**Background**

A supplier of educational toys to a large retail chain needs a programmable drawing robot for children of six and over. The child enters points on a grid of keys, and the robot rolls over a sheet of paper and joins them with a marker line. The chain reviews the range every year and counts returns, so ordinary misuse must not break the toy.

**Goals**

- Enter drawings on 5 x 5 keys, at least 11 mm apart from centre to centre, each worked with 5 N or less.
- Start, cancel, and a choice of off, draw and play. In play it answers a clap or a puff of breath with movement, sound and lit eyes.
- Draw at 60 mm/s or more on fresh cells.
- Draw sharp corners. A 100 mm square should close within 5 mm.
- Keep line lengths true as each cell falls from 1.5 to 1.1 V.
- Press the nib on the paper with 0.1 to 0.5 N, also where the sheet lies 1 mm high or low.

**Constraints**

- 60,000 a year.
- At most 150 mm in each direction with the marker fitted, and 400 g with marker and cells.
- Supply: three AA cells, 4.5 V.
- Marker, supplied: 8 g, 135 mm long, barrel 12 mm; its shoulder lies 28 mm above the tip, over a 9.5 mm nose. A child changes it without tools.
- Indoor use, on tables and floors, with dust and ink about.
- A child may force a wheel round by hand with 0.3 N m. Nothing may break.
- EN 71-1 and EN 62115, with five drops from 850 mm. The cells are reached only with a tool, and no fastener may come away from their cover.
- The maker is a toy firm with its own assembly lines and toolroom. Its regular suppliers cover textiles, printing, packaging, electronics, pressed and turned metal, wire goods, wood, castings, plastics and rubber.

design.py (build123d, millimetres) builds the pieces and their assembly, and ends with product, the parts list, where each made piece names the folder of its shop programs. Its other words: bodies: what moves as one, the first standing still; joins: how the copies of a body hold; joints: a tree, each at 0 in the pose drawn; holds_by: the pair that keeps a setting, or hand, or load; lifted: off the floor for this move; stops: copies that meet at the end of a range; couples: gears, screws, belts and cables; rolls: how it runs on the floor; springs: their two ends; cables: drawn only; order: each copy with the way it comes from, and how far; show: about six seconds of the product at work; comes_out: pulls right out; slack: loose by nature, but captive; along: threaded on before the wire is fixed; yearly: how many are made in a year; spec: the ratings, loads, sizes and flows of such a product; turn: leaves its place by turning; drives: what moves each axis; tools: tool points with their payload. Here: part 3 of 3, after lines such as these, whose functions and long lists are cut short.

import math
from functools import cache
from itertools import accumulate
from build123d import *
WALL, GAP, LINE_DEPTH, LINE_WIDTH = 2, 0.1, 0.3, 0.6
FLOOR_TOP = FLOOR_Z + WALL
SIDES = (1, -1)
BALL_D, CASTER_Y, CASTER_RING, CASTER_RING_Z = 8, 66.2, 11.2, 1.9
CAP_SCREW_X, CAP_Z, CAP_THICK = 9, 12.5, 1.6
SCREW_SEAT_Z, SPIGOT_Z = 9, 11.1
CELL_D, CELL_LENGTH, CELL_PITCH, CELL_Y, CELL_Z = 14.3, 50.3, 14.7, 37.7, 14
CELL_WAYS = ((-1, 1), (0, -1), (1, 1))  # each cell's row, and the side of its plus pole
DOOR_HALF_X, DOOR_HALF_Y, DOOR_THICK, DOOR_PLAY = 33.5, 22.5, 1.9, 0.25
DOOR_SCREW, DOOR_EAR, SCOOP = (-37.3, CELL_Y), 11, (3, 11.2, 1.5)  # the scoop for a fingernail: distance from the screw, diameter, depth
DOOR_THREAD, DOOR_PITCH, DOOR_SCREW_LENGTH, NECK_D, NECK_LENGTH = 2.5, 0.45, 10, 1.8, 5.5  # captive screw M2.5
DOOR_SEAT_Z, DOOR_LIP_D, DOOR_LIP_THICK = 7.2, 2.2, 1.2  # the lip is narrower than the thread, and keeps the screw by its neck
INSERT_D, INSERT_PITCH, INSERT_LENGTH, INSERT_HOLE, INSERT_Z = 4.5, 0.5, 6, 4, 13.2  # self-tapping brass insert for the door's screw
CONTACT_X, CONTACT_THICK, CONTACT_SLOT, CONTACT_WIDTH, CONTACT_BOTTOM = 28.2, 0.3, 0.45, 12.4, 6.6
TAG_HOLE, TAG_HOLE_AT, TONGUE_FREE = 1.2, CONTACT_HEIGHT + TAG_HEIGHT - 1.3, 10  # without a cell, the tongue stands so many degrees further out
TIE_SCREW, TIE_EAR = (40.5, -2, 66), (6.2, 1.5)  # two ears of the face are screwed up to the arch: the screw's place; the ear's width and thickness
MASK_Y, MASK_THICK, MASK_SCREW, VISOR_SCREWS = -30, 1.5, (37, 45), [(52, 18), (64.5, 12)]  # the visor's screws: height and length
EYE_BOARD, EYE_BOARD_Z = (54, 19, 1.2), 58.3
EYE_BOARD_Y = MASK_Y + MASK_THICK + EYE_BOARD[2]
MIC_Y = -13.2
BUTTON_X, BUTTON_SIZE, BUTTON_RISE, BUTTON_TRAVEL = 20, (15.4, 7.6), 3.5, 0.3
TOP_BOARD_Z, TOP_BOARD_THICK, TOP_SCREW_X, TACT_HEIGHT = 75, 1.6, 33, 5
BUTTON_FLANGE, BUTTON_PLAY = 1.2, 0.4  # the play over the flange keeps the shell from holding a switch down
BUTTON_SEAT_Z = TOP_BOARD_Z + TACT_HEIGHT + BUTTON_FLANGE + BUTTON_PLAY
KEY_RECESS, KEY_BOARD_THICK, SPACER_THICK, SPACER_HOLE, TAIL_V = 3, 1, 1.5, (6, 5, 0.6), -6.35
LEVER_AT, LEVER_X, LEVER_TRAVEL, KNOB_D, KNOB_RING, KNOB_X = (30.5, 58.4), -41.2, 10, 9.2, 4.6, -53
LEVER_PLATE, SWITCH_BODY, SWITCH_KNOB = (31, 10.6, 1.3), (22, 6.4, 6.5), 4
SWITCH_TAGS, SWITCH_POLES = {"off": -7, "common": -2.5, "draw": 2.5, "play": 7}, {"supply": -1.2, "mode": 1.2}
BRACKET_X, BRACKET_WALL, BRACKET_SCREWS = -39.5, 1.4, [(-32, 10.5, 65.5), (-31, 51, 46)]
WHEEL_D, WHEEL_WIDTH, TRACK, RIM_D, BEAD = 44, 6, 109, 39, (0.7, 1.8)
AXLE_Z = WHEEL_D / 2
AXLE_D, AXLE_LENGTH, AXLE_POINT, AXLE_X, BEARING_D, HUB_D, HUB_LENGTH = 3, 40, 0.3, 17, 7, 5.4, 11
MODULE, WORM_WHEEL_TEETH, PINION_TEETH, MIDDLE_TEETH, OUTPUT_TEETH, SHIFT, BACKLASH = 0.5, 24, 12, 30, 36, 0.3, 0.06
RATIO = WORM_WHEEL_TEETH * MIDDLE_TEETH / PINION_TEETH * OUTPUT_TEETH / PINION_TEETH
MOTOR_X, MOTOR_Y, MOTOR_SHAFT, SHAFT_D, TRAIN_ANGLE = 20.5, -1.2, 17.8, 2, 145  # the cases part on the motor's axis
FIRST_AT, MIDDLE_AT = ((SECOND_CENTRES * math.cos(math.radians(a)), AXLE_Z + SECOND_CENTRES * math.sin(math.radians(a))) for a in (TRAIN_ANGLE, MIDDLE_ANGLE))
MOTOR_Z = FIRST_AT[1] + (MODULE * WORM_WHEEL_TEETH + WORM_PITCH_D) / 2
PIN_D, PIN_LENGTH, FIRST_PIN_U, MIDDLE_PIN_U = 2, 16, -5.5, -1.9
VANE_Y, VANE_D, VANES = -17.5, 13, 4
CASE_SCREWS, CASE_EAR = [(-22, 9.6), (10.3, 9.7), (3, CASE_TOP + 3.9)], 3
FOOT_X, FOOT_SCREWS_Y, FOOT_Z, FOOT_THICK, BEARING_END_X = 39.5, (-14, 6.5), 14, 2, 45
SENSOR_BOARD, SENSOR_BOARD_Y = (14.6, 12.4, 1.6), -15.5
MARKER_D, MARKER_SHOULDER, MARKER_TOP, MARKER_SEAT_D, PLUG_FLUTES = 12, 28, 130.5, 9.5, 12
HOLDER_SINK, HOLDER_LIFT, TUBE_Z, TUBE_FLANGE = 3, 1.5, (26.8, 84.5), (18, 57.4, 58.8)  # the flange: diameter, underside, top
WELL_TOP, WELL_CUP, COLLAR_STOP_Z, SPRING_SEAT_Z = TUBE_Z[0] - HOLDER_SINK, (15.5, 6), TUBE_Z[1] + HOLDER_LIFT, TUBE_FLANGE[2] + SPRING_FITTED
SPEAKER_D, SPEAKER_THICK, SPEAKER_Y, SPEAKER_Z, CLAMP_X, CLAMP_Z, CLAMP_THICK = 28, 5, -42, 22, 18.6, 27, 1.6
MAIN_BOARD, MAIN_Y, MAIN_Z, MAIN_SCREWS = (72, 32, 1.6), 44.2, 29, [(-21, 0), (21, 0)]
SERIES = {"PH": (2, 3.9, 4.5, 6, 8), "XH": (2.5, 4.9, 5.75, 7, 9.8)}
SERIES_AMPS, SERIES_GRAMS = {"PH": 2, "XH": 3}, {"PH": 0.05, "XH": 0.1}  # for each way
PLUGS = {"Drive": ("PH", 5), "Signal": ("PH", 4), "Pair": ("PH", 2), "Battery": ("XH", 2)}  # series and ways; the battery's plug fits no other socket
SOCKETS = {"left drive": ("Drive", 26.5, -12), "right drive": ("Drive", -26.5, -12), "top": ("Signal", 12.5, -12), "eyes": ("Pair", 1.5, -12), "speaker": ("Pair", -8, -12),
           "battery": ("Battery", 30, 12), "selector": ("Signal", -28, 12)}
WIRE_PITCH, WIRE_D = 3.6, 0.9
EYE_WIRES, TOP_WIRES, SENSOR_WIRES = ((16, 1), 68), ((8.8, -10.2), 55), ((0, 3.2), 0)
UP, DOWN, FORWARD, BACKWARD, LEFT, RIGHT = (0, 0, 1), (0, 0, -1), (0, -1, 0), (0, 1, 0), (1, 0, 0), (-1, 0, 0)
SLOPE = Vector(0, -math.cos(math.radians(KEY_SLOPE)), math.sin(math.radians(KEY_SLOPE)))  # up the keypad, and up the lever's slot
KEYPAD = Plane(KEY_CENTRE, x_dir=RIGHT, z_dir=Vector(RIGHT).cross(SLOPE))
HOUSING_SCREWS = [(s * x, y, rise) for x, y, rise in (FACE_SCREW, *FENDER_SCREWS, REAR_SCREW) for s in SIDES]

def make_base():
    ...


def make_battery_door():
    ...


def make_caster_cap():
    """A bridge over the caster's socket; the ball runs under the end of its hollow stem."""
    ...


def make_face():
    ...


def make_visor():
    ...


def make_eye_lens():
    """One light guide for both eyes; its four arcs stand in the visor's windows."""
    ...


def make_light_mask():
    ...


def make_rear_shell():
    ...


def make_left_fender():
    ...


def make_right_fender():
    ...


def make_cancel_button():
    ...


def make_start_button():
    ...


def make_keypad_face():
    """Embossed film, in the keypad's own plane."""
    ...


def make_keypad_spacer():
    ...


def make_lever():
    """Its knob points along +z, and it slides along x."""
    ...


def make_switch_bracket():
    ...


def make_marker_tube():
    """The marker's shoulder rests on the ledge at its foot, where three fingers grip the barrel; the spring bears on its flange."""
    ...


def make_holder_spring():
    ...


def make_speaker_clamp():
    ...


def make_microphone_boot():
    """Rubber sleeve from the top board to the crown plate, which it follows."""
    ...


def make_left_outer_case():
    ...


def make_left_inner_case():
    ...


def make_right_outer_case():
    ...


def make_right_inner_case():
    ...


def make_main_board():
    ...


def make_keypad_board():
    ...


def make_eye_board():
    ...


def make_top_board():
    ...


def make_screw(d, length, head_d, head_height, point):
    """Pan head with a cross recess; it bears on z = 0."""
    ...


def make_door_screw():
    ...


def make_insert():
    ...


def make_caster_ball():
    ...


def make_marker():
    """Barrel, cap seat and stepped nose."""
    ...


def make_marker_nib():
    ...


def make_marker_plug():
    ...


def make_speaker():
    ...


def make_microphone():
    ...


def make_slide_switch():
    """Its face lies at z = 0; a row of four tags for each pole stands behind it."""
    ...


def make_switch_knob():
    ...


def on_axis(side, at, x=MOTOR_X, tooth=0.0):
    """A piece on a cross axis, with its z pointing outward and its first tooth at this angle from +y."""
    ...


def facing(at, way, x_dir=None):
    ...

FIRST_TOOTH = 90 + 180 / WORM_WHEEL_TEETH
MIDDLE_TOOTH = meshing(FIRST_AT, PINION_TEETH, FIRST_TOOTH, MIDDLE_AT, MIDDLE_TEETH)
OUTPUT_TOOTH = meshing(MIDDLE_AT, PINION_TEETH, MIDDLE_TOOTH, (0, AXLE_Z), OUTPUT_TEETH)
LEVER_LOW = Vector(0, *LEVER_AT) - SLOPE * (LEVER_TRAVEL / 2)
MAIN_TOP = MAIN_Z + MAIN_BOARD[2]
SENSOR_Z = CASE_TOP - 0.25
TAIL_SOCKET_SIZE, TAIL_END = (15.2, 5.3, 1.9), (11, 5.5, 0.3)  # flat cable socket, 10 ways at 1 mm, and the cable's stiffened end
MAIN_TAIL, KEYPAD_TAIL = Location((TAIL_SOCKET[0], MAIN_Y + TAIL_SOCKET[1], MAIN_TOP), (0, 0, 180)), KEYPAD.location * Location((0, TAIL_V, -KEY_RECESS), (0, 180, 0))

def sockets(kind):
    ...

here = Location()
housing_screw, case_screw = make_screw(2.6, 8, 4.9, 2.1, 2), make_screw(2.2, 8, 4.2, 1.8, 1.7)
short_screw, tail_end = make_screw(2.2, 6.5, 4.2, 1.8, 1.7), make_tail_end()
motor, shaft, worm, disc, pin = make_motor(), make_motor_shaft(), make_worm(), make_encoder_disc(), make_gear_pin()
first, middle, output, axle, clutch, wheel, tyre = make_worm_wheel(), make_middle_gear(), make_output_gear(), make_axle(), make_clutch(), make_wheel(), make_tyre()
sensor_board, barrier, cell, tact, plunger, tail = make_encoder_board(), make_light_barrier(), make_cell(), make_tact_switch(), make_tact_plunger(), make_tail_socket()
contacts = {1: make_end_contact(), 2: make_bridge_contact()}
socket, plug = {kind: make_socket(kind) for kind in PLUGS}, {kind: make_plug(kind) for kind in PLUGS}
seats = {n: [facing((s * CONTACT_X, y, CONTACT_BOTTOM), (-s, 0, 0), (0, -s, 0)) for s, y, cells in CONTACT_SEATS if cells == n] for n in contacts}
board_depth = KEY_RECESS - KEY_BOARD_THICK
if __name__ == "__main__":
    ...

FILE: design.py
    assembly = Compound(children=[
        here * make_base(),  # Base-1
        here * make_battery_door(),  # Battery door-1
        Location((0, CASTER_Y, BALL_D / 2)) * make_caster_ball(),  # Caster ball-1
        Location((0, CASTER_Y, CAP_Z)) * make_caster_cap(),  # Caster cap-1
        here * make_face(),  # Face-1
        here * make_visor(),  # Visor-1
        here * make_eye_lens(),  # Eye lens-1
        here * make_light_mask(),  # Light mask-1
        here * make_rear_shell(),  # Rear shell-1
        here * make_left_fender(),  # Left fender-1
        here * make_right_fender(),  # Right fender-1
        here * make_cancel_button(),  # Cancel button-1
        here * make_start_button(),  # Start button-1
        KEYPAD.offset(SPACER_THICK - board_depth).location * make_keypad_face(),  # Keypad face-1
        KEYPAD.offset(-board_depth).location * make_keypad_spacer(),  # Keypad spacer-1
        KEYPAD.offset(-KEY_RECESS).location * make_keypad_board(),  # Keypad board-1
        facing(LEVER_LOW + Vector(BRACKET_X - GAP, 0, 0), RIGHT, SLOPE) * make_lever(),  # Lever-1
        here * make_switch_bracket(),  # Switch bracket-1
        facing((BRACKET_X + 0.05, *LEVER_AT), RIGHT, SLOPE) * make_slide_switch(),  # Slide switch-1
        facing(LEVER_LOW + Vector(BRACKET_X + 0.05, 0, 0), RIGHT, SLOPE) * make_switch_knob(),  # Switch knob-1
        here * make_marker_tube(),  # Marker tube-1
        Location((0, 0, TUBE_FLANGE[2])) * make_holder_spring(),  # Holder spring-1
        here * make_marker(),  # Marker-1
        here * make_marker_nib(),  # Marker nib-1
        here * make_marker_plug(),  # Marker plug-1
        here * make_left_outer_case(),  # Left outer case-1
        here * make_left_inner_case(),  # Left inner case-1
        here * make_right_outer_case(),  # Right outer case-1
        here * make_right_inner_case(),  # Right inner case-1
        *[facing((s * MOTOR_X, MOTOR_Y, MOTOR_Z), FORWARD) * motor for s in SIDES],  # Motor
        *[facing((s * MOTOR_X, MOTOR_Y, MOTOR_Z), FORWARD) * shaft for s in SIDES],  # Motor shaft
        *[facing((s * MOTOR_X, FIRST_AT[0], MOTOR_Z), FORWARD, DOWN) * worm for s in SIDES],  # Worm
        *[facing((s * MOTOR_X, VANE_Y, MOTOR_Z), BACKWARD) * disc for s in SIDES],  # Encoder disc
        *[on_axis(s, FIRST_AT, tooth=FIRST_TOOTH) * first for s in SIDES],  # Worm wheel
        *[on_axis(s, MIDDLE_AT, tooth=MIDDLE_TOOTH) * middle for s in SIDES],  # Middle gear
        *[on_axis(s, (0, AXLE_Z), tooth=OUTPUT_TOOTH) * output for s in SIDES],  # Output gear
        *[on_axis(s, at, MOTOR_X + u) * pin for s in SIDES for at, u in ((FIRST_AT, FIRST_PIN_U), (MIDDLE_AT, MIDDLE_PIN_U))],  # Gear pin
        *[on_axis(s, (0, AXLE_Z), AXLE_X) * axle for s in SIDES],  # Axle
        *[on_axis(s, (0, AXLE_Z), TRACK / 2) * clutch for s in SIDES],  # Clutch
        *[on_axis(s, (0, AXLE_Z), TRACK / 2) * wheel for s in SIDES],  # Wheel
        *[on_axis(s, (0, AXLE_Z), TRACK / 2) * tyre for s in SIDES],  # Tyre
        *[facing((s * MOTOR_X, SENSOR_BOARD_Y, SENSOR_Z), DOWN, RIGHT) * sensor_board for s in SIDES],  # Encoder board
        *[facing((s * MOTOR_X, VANE_Y, SENSOR_Z - SENSOR_BOARD[2]), DOWN) * barrier for s in SIDES],  # Light barrier
        *[place * contacts[1] for place in seats[1]],  # End contact
        *[place * contacts[2] for place in seats[2]],  # Bridge contact
        *[facing((-s * CELL_LENGTH / 2, CELL_Y + k * CELL_PITCH, CELL_Z), (s, 0, 0)) * cell for k, s in CELL_WAYS],  # Cell
        facing((0, SPEAKER_Y, SPEAKER_Z), FORWARD) * make_speaker(),  # Speaker-1
        Location((0, SPEAKER_Y, CLAMP_Z)) * make_speaker_clamp(),  # Speaker clamp-1
        Location((0, MAIN_Y, MAIN_Z)) * make_main_board(),  # Main board-1
        facing((0, EYE_BOARD_Y, EYE_BOARD_Z), FORWARD) * make_eye_board(),  # Eye board-1
        Location((0, 0, TOP_BOARD_Z - TOP_BOARD_THICK)) * make_top_board(),  # Top board-1
        Location((0, MIC_Y, TOP_BOARD_Z)) * make_microphone(),  # Microphone-1
        here * make_microphone_boot(),  # Microphone boot-1
        *[Location((s * BUTTON_X, 0, TOP_BOARD_Z)) * tact for s in SIDES],  # Tact switch
        *[Location((s * BUTTON_X, 0, TOP_BOARD_Z)) * plunger for s in SIDES],  # Tact plunger
        *[place * socket["Drive"] for place in sockets("Drive")],  # Drive socket
        *[place * plug["Drive"] for place in sockets("Drive")],  # Drive plug
        *[place * socket["Signal"] for place in sockets("Signal")],  # Signal socket
        *[place * plug["Signal"] for place in sockets("Signal")],  # Signal plug
        *[place * socket["Pair"] for place in sockets("Pair")],  # Pair socket
        *[place * plug["Pair"] for place in sockets("Pair")],  # Pair plug
        *[place * socket["Battery"] for place in sockets("Battery")],  # Battery socket
        *[place * plug["Battery"] for place in sockets("Battery")],  # Battery plug
        *[place * tail for place in (MAIN_TAIL, KEYPAD_TAIL)],  # Tail socket
        *[place * tail_end for place in (MAIN_TAIL, KEYPAD_TAIL)],  # Tail end
        *[facing((x, y, SCREW_SEAT_Z + rise), DOWN) * housing_screw for x, y, rise in HOUSING_SCREWS],  # Housing screw
        *[Location((s * FOOT_X, y, FOOT_Z + FOOT_THICK)) * housing_screw for s in SIDES for y in FOOT_SCREWS_Y],  # Drive screw
        *[facing((s * (MOTOR_X - CASE_EAR), *at), (-s, 0, 0)) * case_screw for s in SIDES for at in CASE_SCREWS],  # Case screw
        facing((0, EYE_BOARD_Y, VISOR_SCREWS[0][0]), BACKWARD) * make_screw(2.2, VISOR_SCREWS[0][1], 4.2, 1.8, 1.7),  # Lower visor screw-1
        facing((0, EYE_BOARD_Y, VISOR_SCREWS[1][0]), BACKWARD) * make_screw(2.2, VISOR_SCREWS[1][1], 4.2, 1.8, 1.7),  # Upper visor screw-1
        *[facing((s * TIE_SCREW[0], TIE_SCREW[1], TIE_SCREW[2] - TIE_EAR[1]), DOWN) * case_screw for s in SIDES],  # Tie screw
        *[facing((s * MASK_SCREW[0], MASK_Y + MASK_THICK, MASK_SCREW[1]), BACKWARD) * short_screw for s in SIDES],  # Mask screw
        *[facing((s * TOP_SCREW_X, 0, TOP_BOARD_Z - TOP_BOARD_THICK), DOWN) * short_screw for s in SIDES],  # Top screw
        *[facing((x, y, z - 1.65), DOWN) * short_screw for x, y, z in BRACKET_SCREWS],  # Bracket screw
        *[Location((x, MAIN_Y + y, MAIN_TOP)) * short_screw for x, y in MAIN_SCREWS],  # Board screw
        *[Location((s * CLAMP_X, SPEAKER_Y, CLAMP_Z + CLAMP_THICK)) * short_screw for s in SIDES],  # Clamp screw
        *[Location((s * CAP_SCREW_X, CASTER_Y, CAP_Z + CAP_THICK)) * short_screw for s in SIDES],  # Caster screw
        facing((*DOOR_SCREW, INSERT_Z), DOWN) * make_insert(),  # Door insert-1
        facing((*DOOR_SCREW, DOOR_SEAT_Z), DOWN) * make_door_screw(),  # Door screw-1
    ])


def made(name, material, finish, **more):
    return {name: {"folder": name.lower().replace(" ", "_"), "material": material, "finish": finish, **more}}


def bought(name, what, finish, material, grams, **more):
    return {name: {"bought": what, "finish": finish, "material": material, "grams": grams, **more}}


def thread(male, d, pitch, start, end):
    return {"male": male, "d": d, "pitch": pitch, "from": [0, 0, -start], "to": [0, 0, -end]}


def copies(name, *numbers):
    return [f"{name}-{n}" for n in numbers]


def put(names, way=UP, travel=30, **more):
    return {"put": [names] if isinstance(names, str) else names, "from": list(way), "travel": travel, **more}


LIME, GREY, WHITE = "#92cc2a plastic", "#4a4e57 plastic", "#e8e6ea plastic"
DRIVES = [("left", 1, 1), ("right", -1, 2)]  # name, side, number of its copies


def drive_steps(name, side, n):
    out, inward, case = (side, 0, 0), (-side, 0, 0), name.capitalize()
    return [{"group": f"{name} motor", "steps": [{"put": [f"Motor-{n}", f"Motor shaft-{n}"]}, put(f"Worm-{n}", FORWARD), put(f"Encoder disc-{n}", FORWARD)]},
            {"group": f"{name} axle", "steps": [{"put": [f"Axle-{n}"]}, put(f"Output gear-{n}", inward)]},
            {"group": f"{name} wheel", "steps": [{"put": [f"Wheel-{n}"]}, put(f"Tyre-{n}", out, 10), put(f"Clutch-{n}", out, 15)]},
            {"group": f"{name} encoder", "steps": [{"put": [f"Encoder board-{n}"]}, put(f"Light barrier-{n}", DOWN, 10)]},
            {"group": f"{name} drive", "steps": [{"put": [f"{case} outer case-1"]}, put(copies("Gear pin", 2 * n - 1, 2 * n), inward), put(f"@{name} axle", inward, 45), put(f"Middle gear-{n}", inward),
                                                 put(f"Worm wheel-{n}", inward), put(f"@{name} motor", inward), put(f"@{name} encoder", inward), put(f"{case} inner case-1", inward),
                                                 put(copies("Case screw", 3 * n - 2, 3 * n - 1, 3 * n), inward, 20), put(f"@{name} wheel", out, 20)]}]


def lead(colour, start, leave, via, end, arrive=DOWN, d=WIRE_D):
    """A wire from one terminal to another, by way of these points."""
    points = [Vector(p) for p in (start, *via, end)]
    ways = [Vector(leave), *((b - a).normalized() + (c - b).normalized() for a, b, c in zip(points, points[1:], points[2:])), Vector(arrive)]
    return {"d": d, "finish": f"{colour} plastic", "through": [["frame", [round(v, 2) for v in p], [round(v, 3) for v in way.normalized()]] for p, way in zip(points, ways)]}


def plug_pin(name, k):
    """Where the wire enters a plug, counted from its -x end."""
    kind, x, y = SOCKETS[name]
    series, ways = PLUGS[kind]
    pitch, *_, mated = SERIES[series]
    return Vector(x + (k - (ways - 1) / 2) * pitch, MAIN_Y + y, MAIN_TOP + mated)


def wire_hole(row, k, count):
    return Vector(*row[0]) + Vector((k - (count - 1) / 2) * WIRE_PITCH, 0).rotate(Axis.Z, row[1])


def switch_tag(pole, place):
    return Vector(BRACKET_X + SWITCH_BODY[2] + 4, *LEVER_AT) + SLOPE * SWITCH_TAGS[place] + KEYPAD.z_dir * SWITCH_POLES[pole]


def leads():
    tag_z, motor_tag_y = CONTACT_BOTTOM + TAG_HOLE_AT, MOTOR_Y + 27.8
    yield lead("red", (CONTACT_X, CELL_Y - CELL_PITCH, tag_z), LEFT, [(38, 29, 25), (39.5, 43, 35), (34.3, 52, 45.8)], plug_pin("battery", 0))
    yield lead("black", (CONTACT_THICK - CONTACT_X, CELL_Y + CELL_PITCH, tag_z), LEFT, [(0, 53.5, 25.5), (33, 54, 25.3), (40.5, 55, 31.5), (40.5, 55.8, 40.5), (35.8, 56.2, 45.1)], plug_pin("battery", 1))
    for name, s, _ in DRIVES:
        pins = [plug_pin(f"{name} drive", k) for k in range(5)][::s]
        yield lead("blue", (s * (MOTOR_X - 1), motor_tag_y, MOTOR_Z - 7), (-s, 0, 0.4), [(s * 14, 27, 37.5), (s * 18.3, 29.8, 43.5)], pins[0])
        yield lead("red", (s * MOTOR_X, motor_tag_y + 0.7, MOTOR_Z + 7), (s * 0.5, 1, 0), [], pins[1])
        for k, colour in enumerate(("yellow", "black", "orange")[::s]):
            start = (s * (MOTOR_X + (k - 1) * WIRE_PITCH), SENSOR_BOARD_Y + SENSOR_WIRES[0][1], SENSOR_Z)
            yield lead(colour, start, UP, [(s * (20.5 + k * 1.6), -5, 55.5), (s * (22.5 + k), 8, 56), (s * (24.5 + k), 24, 51.5)], pins[2 + k])
    for k, s in enumerate(SIDES[::-1]):
        yield lead("white", (s * 3, SPEAKER_Y + SPEAKER_THICK / 2 + 1, SPEAKER_Z + 10), BACKWARD, [(-9.2, -15, 35 + 1.2 * k), (-9.7, 4, 39 + 1.2 * k), (-9 + 1.5 * k, 26, 44 + k)], plug_pin("speaker", k))
    # The shell's leads lie in loops, clear of the marker's tube. They are 140 to 180 long, and still slack with the shell 90 mm over the base.
    for k, colour in enumerate(("red", "green")):
        hole = wire_hole(EYE_WIRES, k, 2)
        loop = [(x, y + 1.2 * k, z) for x, y, z in ((11, -21.5, 56 + 3.5 * k), (0, -21, 50 + k), (-3.5, -21, 23), (2, -21, 16), (7.5, -20.5, 23), (8, -17, 48))]
        yield lead(colour, (hole.X, EYE_BOARD_Y, EYE_BOARD_Z + hole.Y), BACKWARD, [*loop, (12.5, -6, 56 - 1.4 * k), (12.5, 10, 55.5 - 1.4 * k), (7.5 + 1.2 * k, 25, 46.5), (2.5 + 2 * k, 31, 43.5)], plug_pin("eyes", k))
    for k, colour in enumerate(("white", "green", "orange", "black")):
        start = wire_hole(TOP_WIRES, k, 4) + Vector(0, 0, TOP_BOARD_Z - TOP_BOARD_THICK)
        loop = [(39.4 - 1.3 * k, y, z) for y, z in ((6, 52), (12.5, 40), (12.5, 22), (14, 15.5), (17.7, 13.5), (21.4, 15.5), (22.5, 22), (24, 42))]
        yield lead(colour, start, DOWN, [(19, 2 * k - 15, 63 + k), (33 - k, k - 10, 59 + k), *loop, (31 - k, 42 - 1.3 * k, 50 - k), (15 + 1.5 * k, 38 - 0.6 * k, 48 - k)], plug_pin("top", k))
    for k, (colour, pole, place) in enumerate((("red", "supply", "common"), ("orange", "supply", "draw"), ("yellow", "mode", "play"), ("black", "mode", "common"))):
        tag, layer = switch_tag(pole, place), (0, 1, 3, 2)[k]
        loop = [(x, y, z + 1.2 * layer) for x, y, z in ((-24, 10, 62), (-25.5, -12, 61), (-20.5, -17, 60.5), (-15.5, -12, 60), (-13.5, 14, 55), (-11, 33, 50))]
        yield lead(colour, tag, LEFT, [(-22.5, tag.Y - 4, tag.Z + 1), *loop, (1.3 * k - 16, 46 + k, 47), (1.6 * k - 26.5, 54.5 + 0.5 * k, 46 - 0.6 * k)], plug_pin("selector", k))
    yield lead("orange", switch_tag("supply", "draw"), SLOPE, [], switch_tag("supply", "play"), SLOPE)
    start, end = ((place * Pos(0, -0.5 - TAIL_END[1], 1)).position for place in (KEYPAD_TAIL, MAIN_TAIL))
    fold = [(52, 51.3), (50.5, 48.8), (46.5, 50.2), (34, 59), (21, 66), (14.5, 62), (13.5, 37), (17.5, 32), (21.5, 37), (23.5, 47.5), (33, 50), (50, 44), (62, 39), (66.5, 35)]
    yield lead("white", start, -SLOPE, [(0, y, z) for y, z in fold], end, FORWARD, TAIL_END[2])


product = {
    "name": "Drawing robot",
    "yearly": 60000,
    "pieces": {
        **made("Base", "ABS", LIME), **made("Battery door", "ABS", LIME), **made("Face", "ABS", WHITE), **made("Visor", "PC", "#0c0b0a plastic"),
        **made("Eye lens", "PC", "#7fc43a plastic"), **made("Light mask", "ABS", "black plastic"), **made("Rear shell", "ABS", GREY),
        **made("Left fender", "ABS", "#585c68 plastic"), **made("Right fender", "ABS", "#585c68 plastic"), **made("Cancel button", "ABS", LIME), **made("Start button", "ABS", LIME),
        **made("Keypad face", "PC", "#1a1a1c plastic", flexible=True), **made("Keypad spacer", "PET", "white plastic"), **made("Lever", "ABS", LIME), **made("Switch bracket", "ABS", WHITE),
        **made("Marker tube", "acetal (POM)", WHITE, flexible=True), **made("Holder spring", "stainless steel 304", "steel"), **made("Caster cap", "acetal (POM)", WHITE),
        **made("Speaker clamp", "ABS", WHITE), **made("Microphone boot", "TPE", "black rubber"),
        **made("Left outer case", "ABS", WHITE), **made("Left inner case", "ABS", WHITE), **made("Right outer case", "ABS", WHITE), **made("Right inner case", "ABS", WHITE),
        **made("Worm", "acetal (POM)", "white plastic"), **made("Worm wheel", "PA6", "#e08a3c plastic"), **made("Middle gear", "acetal (POM)", "white plastic"),
        **made("Output gear", "PA6", "#3a5fb0 plastic"), **made("Encoder disc", "acetal (POM)", "black plastic"), **made("Axle", "cold-heading steel C10C", "nickel"),
        **made("Clutch", "acetal (POM)", "white plastic", flexible=True), **made("Wheel", "ABS", "#3a3b3e plastic"), **made("Tyre", "TPE", "#2c2d2f rubber"),
        **made("End contact", "stainless spring steel 301", "nickel", flexible=True), **made("Bridge contact", "stainless spring steel 301", "nickel", flexible=True),
        **{k: v for name in ("Main board", "Keypad board", "Eye board", "Top board", "Encoder board") for k, v in made(name, "FR4", "green plastic").items()},
        **bought("Motor", "DC motor, 130 size, 4.5 V 0.25 A, 6000 rpm, long knurled shaft", "zinc steel", "steel", 17),
        **bought("Motor shaft", "DC motor, 130 size, 4.5 V 0.25 A, 6000 rpm, long knurled shaft", "steel", "steel", 1),
        **bought("Light barrier", "slotted light barrier, 3 mm gap, transfer ratio 0.8% or more", "black plastic", "PC", 0.1),
        **bought("Marker", "felt-tip marker, 12 x 135", "#1e86c8 plastic", "PP", 6), **bought("Marker nib", "felt-tip marker, 12 x 135", "#12305e plastic", "PET", 1),
        **bought("Marker plug", "felt-tip marker, 12 x 135", WHITE, "PP", 1),
        **bought("Speaker", "speaker 28 mm 8 ohm 0.5 W", "zinc steel", "steel", 6), **bought("Microphone", "electret microphone 6 x 3.5", "aluminium", "aluminium", 0.3),
        **bought("Tact switch", "tactile switch 6 x 6 x 5, 1.6 N, with return spring", "black plastic", "PA6", 0.2),
        **bought("Tact plunger", "tactile switch 6 x 6 x 5, 1.6 N, with return spring", "black plastic", "PA6", 0.05),
        **bought("Slide switch", "slide switch, two poles, three positions with detents, 5 mm steps, 2 A", "zinc steel", "steel", 1.6),
        **bought("Switch knob", "slide switch, two poles, three positions with detents, 5 mm steps, 2 A", "black plastic", "PA6", 0.3),
        **{k: v for name, (series, ways) in PLUGS.items() for half in ("socket", "plug")
           for k, v in bought(f"{name} {half}", f"JST {series} connector, {ways} ways, {SERIES_AMPS[series]} A", "#efe9d8 plastic", "PA6", SERIES_GRAMS[series] * ways).items()},
        **bought("Tail socket", "flat cable socket, 10 ways, 1 mm pitch", "#efe9d8 plastic", "PA6", 0.2),
        **bought("Tail end", "flat cable, 10 ways, 1 mm pitch, 160 long, stiffened ends, contacts on one side", "#3a6fd0 plastic", "PET", 0.03),
        **bought("Door screw", "captive screw M2.5 x 10, neck 1.8", "zinc steel", "steel", 0.5, threads=[thread(True, DOOR_THREAD, DOOR_PITCH, NECK_LENGTH, DOOR_SCREW_LENGTH)]),
        **bought("Door insert", "self-tapping insert M2.5 x 6", "brass", "brass C360", 0.5,
                 threads=[thread(False, DOOR_THREAD, DOOR_PITCH, 0, INSERT_LENGTH), thread(True, INSERT_D, -INSERT_PITCH, 0, INSERT_LENGTH)]),
        "Cell": {"bought": "CELL AA", "grams": 23}, "Gear pin": {"bought": "ISO2338 2x16"}, "Caster ball": {"bought": f"BALL {BALL_D}"},
        **{f"{name} visor screw": {"bought": f"TAPPING 2.2x{length}"} for name, (_, length) in zip(("Lower", "Upper"), VISOR_SCREWS)},
        **{f"{name} screw": {"bought": "TAPPING 2.6x8"} for name in ("Housing", "Drive")}, **{f"{name} screw": {"bought": "TAPPING 2.2x8"} for name in ("Case", "Tie")},
        **{f"{name} screw": {"bought": "TAPPING 2.2x6.5"} for name in ("Mask", "Top", "Bracket", "Board", "Clamp", "Caster")},
    },
    "bodies": {
        "frame": ["Base-1"],
        **{f"{name} {part}": [f"{piece}-{n}" for piece in pieces] for name, _, n in DRIVES for part, pieces in (
            ("wheel", ("Wheel", "Tyre", "Clutch", "Axle", "Output gear")), ("middle gear", ("Middle gear",)), ("worm wheel", ("Worm wheel",)), ("rotor", ("Motor shaft", "Worm", "Encoder disc")))},
        "holder": ["Marker tube-1"], "marker": ["Marker-1", "Marker nib-1", "Marker plug-1"], "caster": ["Caster ball-1"], "lever": ["Lever-1", "Switch knob-1"],
        "cancel button": ["Cancel button-1", "Tact plunger-1"], "start button": ["Start button-1", "Tact plunger-2"],
    },
    "joins": [
        *([f"{a}-{n}", f"{b}-{n}", how] for n in (1, 2) for a, b, how in (
            ("Worm", "Motor shaft", "press"), ("Encoder disc", "Motor shaft", "press"), ("Output gear", "Axle", "press"), ("Clutch", "Axle", "press"),
            ("Wheel", "Clutch", "clamp"),
            ("Tyre", "Wheel", "press"),  # stretched over the rim's bead
            ("Light barrier", "Encoder board", "solder"))),
        *([name, "Base-1", "press"] for name in (*copies("End contact", 1, 2), *copies("Bridge contact", 1, 2))),  # pushed in, and held by their barbs
        *([name, "Top board-1", "solder"] for name in (*copies("Tact switch", 1, 2), "Microphone-1")),
        *([name, "Main board-1", "solder"] for name in (*copies("Drive socket", 1, 2), *copies("Signal socket", 1, 2), *copies("Pair socket", 1, 2), "Battery socket-1", "Tail socket-1")),
        ["Tail socket-2", "Keypad board-1", "solder"], *([f"Tail end-{n}", f"Tail socket-{n}", "press"] for n in (1, 2)),  # pushed in between the socket's contacts
        ["Microphone boot-1", "Microphone-1", "press"],  # stretched on
        ["Keypad board-1", "Rear shell-1", "glue"], ["Keypad spacer-1", "Keypad board-1", "glue"], ["Keypad face-1", "Keypad spacer-1", "glue"],  # adhesive film
    ],
    "joints": [
        *({"name": f"{name} {part}", "type": "hinge", "on": "frame", "moves": f"{name} {part}", "at": at, "axis": axis} for name, s, _ in DRIVES for part, at, axis in (
            ("wheel", [s * TRACK / 2, 0, AXLE_Z], LEFT), ("middle gear", [s * MOTOR_X, *MIDDLE_AT], LEFT), ("worm wheel", [s * MOTOR_X, *FIRST_AT], LEFT),
            ("rotor", [s * MOTOR_X, MOTOR_Y, MOTOR_Z], BACKWARD))),
        # The marker is pushed home in its tube. The paper lifts both against the spring; they sink to their stop while the robot is lifted.
        {"name": "holder", "type": "slide", "on": "frame", "moves": "holder", "at": [0, 0, TUBE_Z[1]], "axis": UP, "range": [-HOLDER_SINK, HOLDER_LIFT], "lifted": True, "holds_by": "load"},
        {"name": "marker", "type": "slide", "on": "holder", "moves": "marker", "at": [0, 0, MARKER_SHOULDER], "axis": UP, "range": [0, 92], "comes_out": True, "holds_by": ["Marker tube-1", "Marker-1"]},
        {"name": "caster", "type": "ball", "on": "frame", "moves": "caster", "at": [0, CASTER_Y, BALL_D / 2], "axis": UP, "slack": True},
        {"name": "selector", "type": "slide", "on": "frame", "moves": "lever", "at": [LEVER_X, *LEVER_AT], "axis": tuple(SLOPE), "range": [0, LEVER_TRAVEL], "holds_by": ["Slide switch-1", "Switch knob-1"]},
        *({"name": name, "type": "slide", "on": "frame", "moves": f"{name} button", "at": [s * BUTTON_X, 0, BUTTON_SEAT_Z], "axis": DOWN, "range": [-BUTTON_PLAY, BUTTON_TRAVEL],
           "holds_by": [f"Tact switch-{n}", f"Tact plunger-{n}"]} for name, s, n in (("cancel", 1, 1), ("start", -1, 2))),
    ],
    "stops": [
        {"joint": "holder", "at": -HOLDER_SINK, "between": ["Marker tube-1", "Base-1"]}, {"joint": "holder", "at": HOLDER_LIFT, "between": ["Marker tube-1", "Rear shell-1"]},
        {"joint": "marker", "at": 0, "between": ["Marker-1", "Marker tube-1"]},
        *({"joint": "selector", "at": at, "between": ["Switch knob-1", "Slide switch-1"]} for at in (0, LEVER_TRAVEL)),
        *(stop for name, n in (("cancel", 1), ("start", 2)) for stop in ({"joint": name, "at": -BUTTON_PLAY, "between": [f"{name.capitalize()} button-1", "Rear shell-1"]},
                                                                         {"joint": name, "at": BUTTON_TRAVEL, "between": [f"Tact plunger-{n}", f"Tact switch-{n}"]})),
    ],
    "springs": [{"copy": "Holder spring-1", "from": ["frame", [0, 0, SPRING_SEAT_Z]], "to": ["holder", [0, 0, TUBE_FLANGE[2]]]}],
    "couples": [couple for name, _, n in DRIVES for couple in (
        {"follows": f"{name} middle gear", "drive": f"{name} wheel", "ratio": -OUTPUT_TEETH / PINION_TEETH, "between": [f"Middle gear-{n}", f"Output gear-{n}"]},
        {"follows": f"{name} worm wheel", "drive": f"{name} middle gear", "ratio": -MIDDLE_TEETH / PINION_TEETH, "between": [f"Worm wheel-{n}", f"Middle gear-{n}"]},
        {"follows": f"{name} rotor", "drive": f"{name} worm wheel", "ratio": WORM_WHEEL_TEETH, "between": [f"Worm-{n}", f"Worm wheel-{n}"]})],
    # The motor gives 0.8 mN m at 6000 rpm and 3 at stall; 180 : 1 at about 30% makes that 0.04 and 0.16 N m, and the clutch sets the peak.
    "drives": [{"joint": f"{name} wheel", "by": [f"Motor-{n}", f"Motor shaft-{n}"], "rated": 0.04, "peak": 0.12, "speed": 6000 * 6 / RATIO} for name, _, n in DRIVES],
    "tools": [{"on": "Marker nib-1", "at": [0, 0, 0], "payload_kg": 0.008}],
    "rolls": {"along": FORWARD, "wheels": [[f"{name} wheel", f"Tyre-{n}"] for name, _, n in DRIVES]},
    # Rails: 4.5 V from three AA cells, through a MOSFET against reversed cells, a 1.1 A resettable fuse and the selector (battery and selector leads); 3.0 V, 0.25 A from a regulator on the main board.
    # Each motor: one bridge of the DRV8847 (2.7 to 18 V, 1 A; the motor stalls at 0.7 A) on 4.5 V, two wires of its drive plug.
    # Each encoder: 3.0 V, ground and a counter input, the other three wires. Eyes (40 mA) and speaker (0.35 A pulses): a transistor each on 4.5 V, two wires each.
    # Start, cancel and microphone: inputs, four wires to the top board. Keypad: ten lines in a flat cable, 11 mm wide.
    # The selector's first pole feeds the board at "draw" and, by a link, at "play"; its second pole grounds the mode input at "play".
    # Cancel puts both bridges on standby; the selector at "off" cuts their supply. The gearing holds the wheels without a brake.
    "cables": list(leads()),
    "order": [
        *(step for drive in DRIVES for step in drive_steps(*drive)),
        {"group": "main board", "steps": [{"put": ["Main board-1"]}, put([*copies("Drive socket", 1, 2), *copies("Signal socket", 1, 2), *copies("Pair socket", 1, 2), "Battery socket-1", "Tail socket-1"], UP, 10)]},
        {"group": "face", "steps": [{"put": ["Face-1"]}, put("Visor-1", FORWARD, 40), put("Eye lens-1", BACKWARD, 50), put("Light mask-1", BACKWARD, 50), put(copies("Mask screw", 1, 2), BACKWARD),
                                    put("Eye board-1", BACKWARD), put(["Lower visor screw-1", "Upper visor screw-1"], BACKWARD)]},
        {"group": "top board", "steps": [{"put": ["Top board-1"]}, put([*copies("Tact switch", 1, 2), *copies("Tact plunger", 1, 2), "Microphone-1"], UP, 10), put("Microphone boot-1", UP, 15)]},
        {"group": "selector", "steps": [{"put": ["Switch bracket-1"]}, put(["Slide switch-1", "Switch knob-1"], RIGHT, 15)]},

        {"group": "keypad", "steps": [{"put": ["Keypad board-1"]}, put("Tail socket-2", -KEYPAD.z_dir, 10), put("Tail end-2", -SLOPE, 5),
                                      put("Keypad spacer-1", KEYPAD.z_dir, 10), put("Keypad face-1", KEYPAD.z_dir, 10)]},
        {"group": "shell", "steps": [{"put": ["Rear shell-1"]}, put(["Cancel button-1", "Start button-1"], DOWN, 90), put("@top board", DOWN, 90), put(copies("Top screw", 1, 2), DOWN, 80),
                                     {"put": ["Lever-1"], "path": [[13, -2.6, 1.2], [0, 0, -70]]}, {"put": ["@selector"], "path": [[3.5, 0, 0], [0, 0, -70]]},
                                     put(copies("Bracket screw", 1, 2), DOWN, 70), put("@keypad", UP, 50),
                                     {"put": ["@face"], "path": [[0, 0, -5], [0, -60, 0]]}, put(copies("Tie screw", 1, 2), DOWN, 60)]},
        {"put": ["Base-1"]}, put("Door insert-1", DOWN, 20), put("Caster ball-1"), put("Caster cap-1"), put(copies("Caster screw", 1, 2)),
        put([*copies("End contact", 1, 2), *copies("Bridge contact", 1, 2)], DOWN),
        put("Speaker-1", UP, 40), put("Speaker clamp-1"), put(copies("Clamp screw", 1, 2)), put("Marker tube-1"), put("Holder spring-1"),
        put("@left drive", UP, 90), put("@right drive", UP, 90), put(copies("Drive screw", 1, 2, 3, 4), UP, 50), put("@main board"), put(copies("Board screw", 1, 2)),
        put([*copies("Drive plug", 1, 2), "Pair plug-2", "Battery plug-1"], UP, 20),
        # The shell's leads are plugged in while it rests 90 mm over the base, and fold as it is lowered.
        put("Tail end-1", BACKWARD, 8), put(["Pair plug-1", *copies("Signal plug", 1, 2)], UP, 20), put("@shell", UP, 90), put(copies("Housing screw", 1, 2, 7, 8), DOWN, 45),
        {"put": ["Left fender-1"], "path": [[0.45, 0, 0.95], [30, 0, 10]]}, {"put": ["Right fender-1"], "path": [[-0.45, 0, 0.95], [-30, 0, 10]]}, put(copies("Housing screw", 3, 4, 5, 6), DOWN, 20),
        put(copies("Cell", 1, 2, 3), DOWN),
        {"put": ["Battery door-1"], "turn": {"at": [DOOR_HALF_X, CELL_Y, FLOOR_TOP], "axis": BACKWARD, "angle": -20}, "path": [[-1.65, 0, -0.8], [0, 0, -20]]},
        put("Door screw-1", DOWN, 15, lead=DOOR_PITCH, at=[*DOOR_SCREW, DOOR_SEAT_Z]),  # its thread is driven through the door's lip, which then keeps it
        put(["Marker-1", "Marker nib-1", "Marker plug-1"], UP, 95),
    ],
    "show": [{"move": {"marker": 50}, "seconds": 0.5}, {"move": {"marker": 0}, "seconds": 0.5}, {"move": {"holder": HOLDER_LIFT}, "seconds": 0.2}, {"move": {"holder": 0}, "seconds": 0.2},
             {"move": {"selector": LEVER_TRAVEL / 2}, "seconds": 0.3}, {"move": {"start": BUTTON_TRAVEL}, "seconds": 0.2}, {"move": {"start": 0}, "light": True, "seconds": 0.2},
             {"move": {"roll": 150}, "seconds": 2}, {"move": {"roll": 0}, "seconds": 2}, {"move": {"cancel": BUTTON_TRAVEL}, "seconds": 0.2}, {"move": {"cancel": 0}, "seconds": 0.2}],
    "spec": {"size": [129, 129, 135], "grams": 355, "volts": 4.5},
}
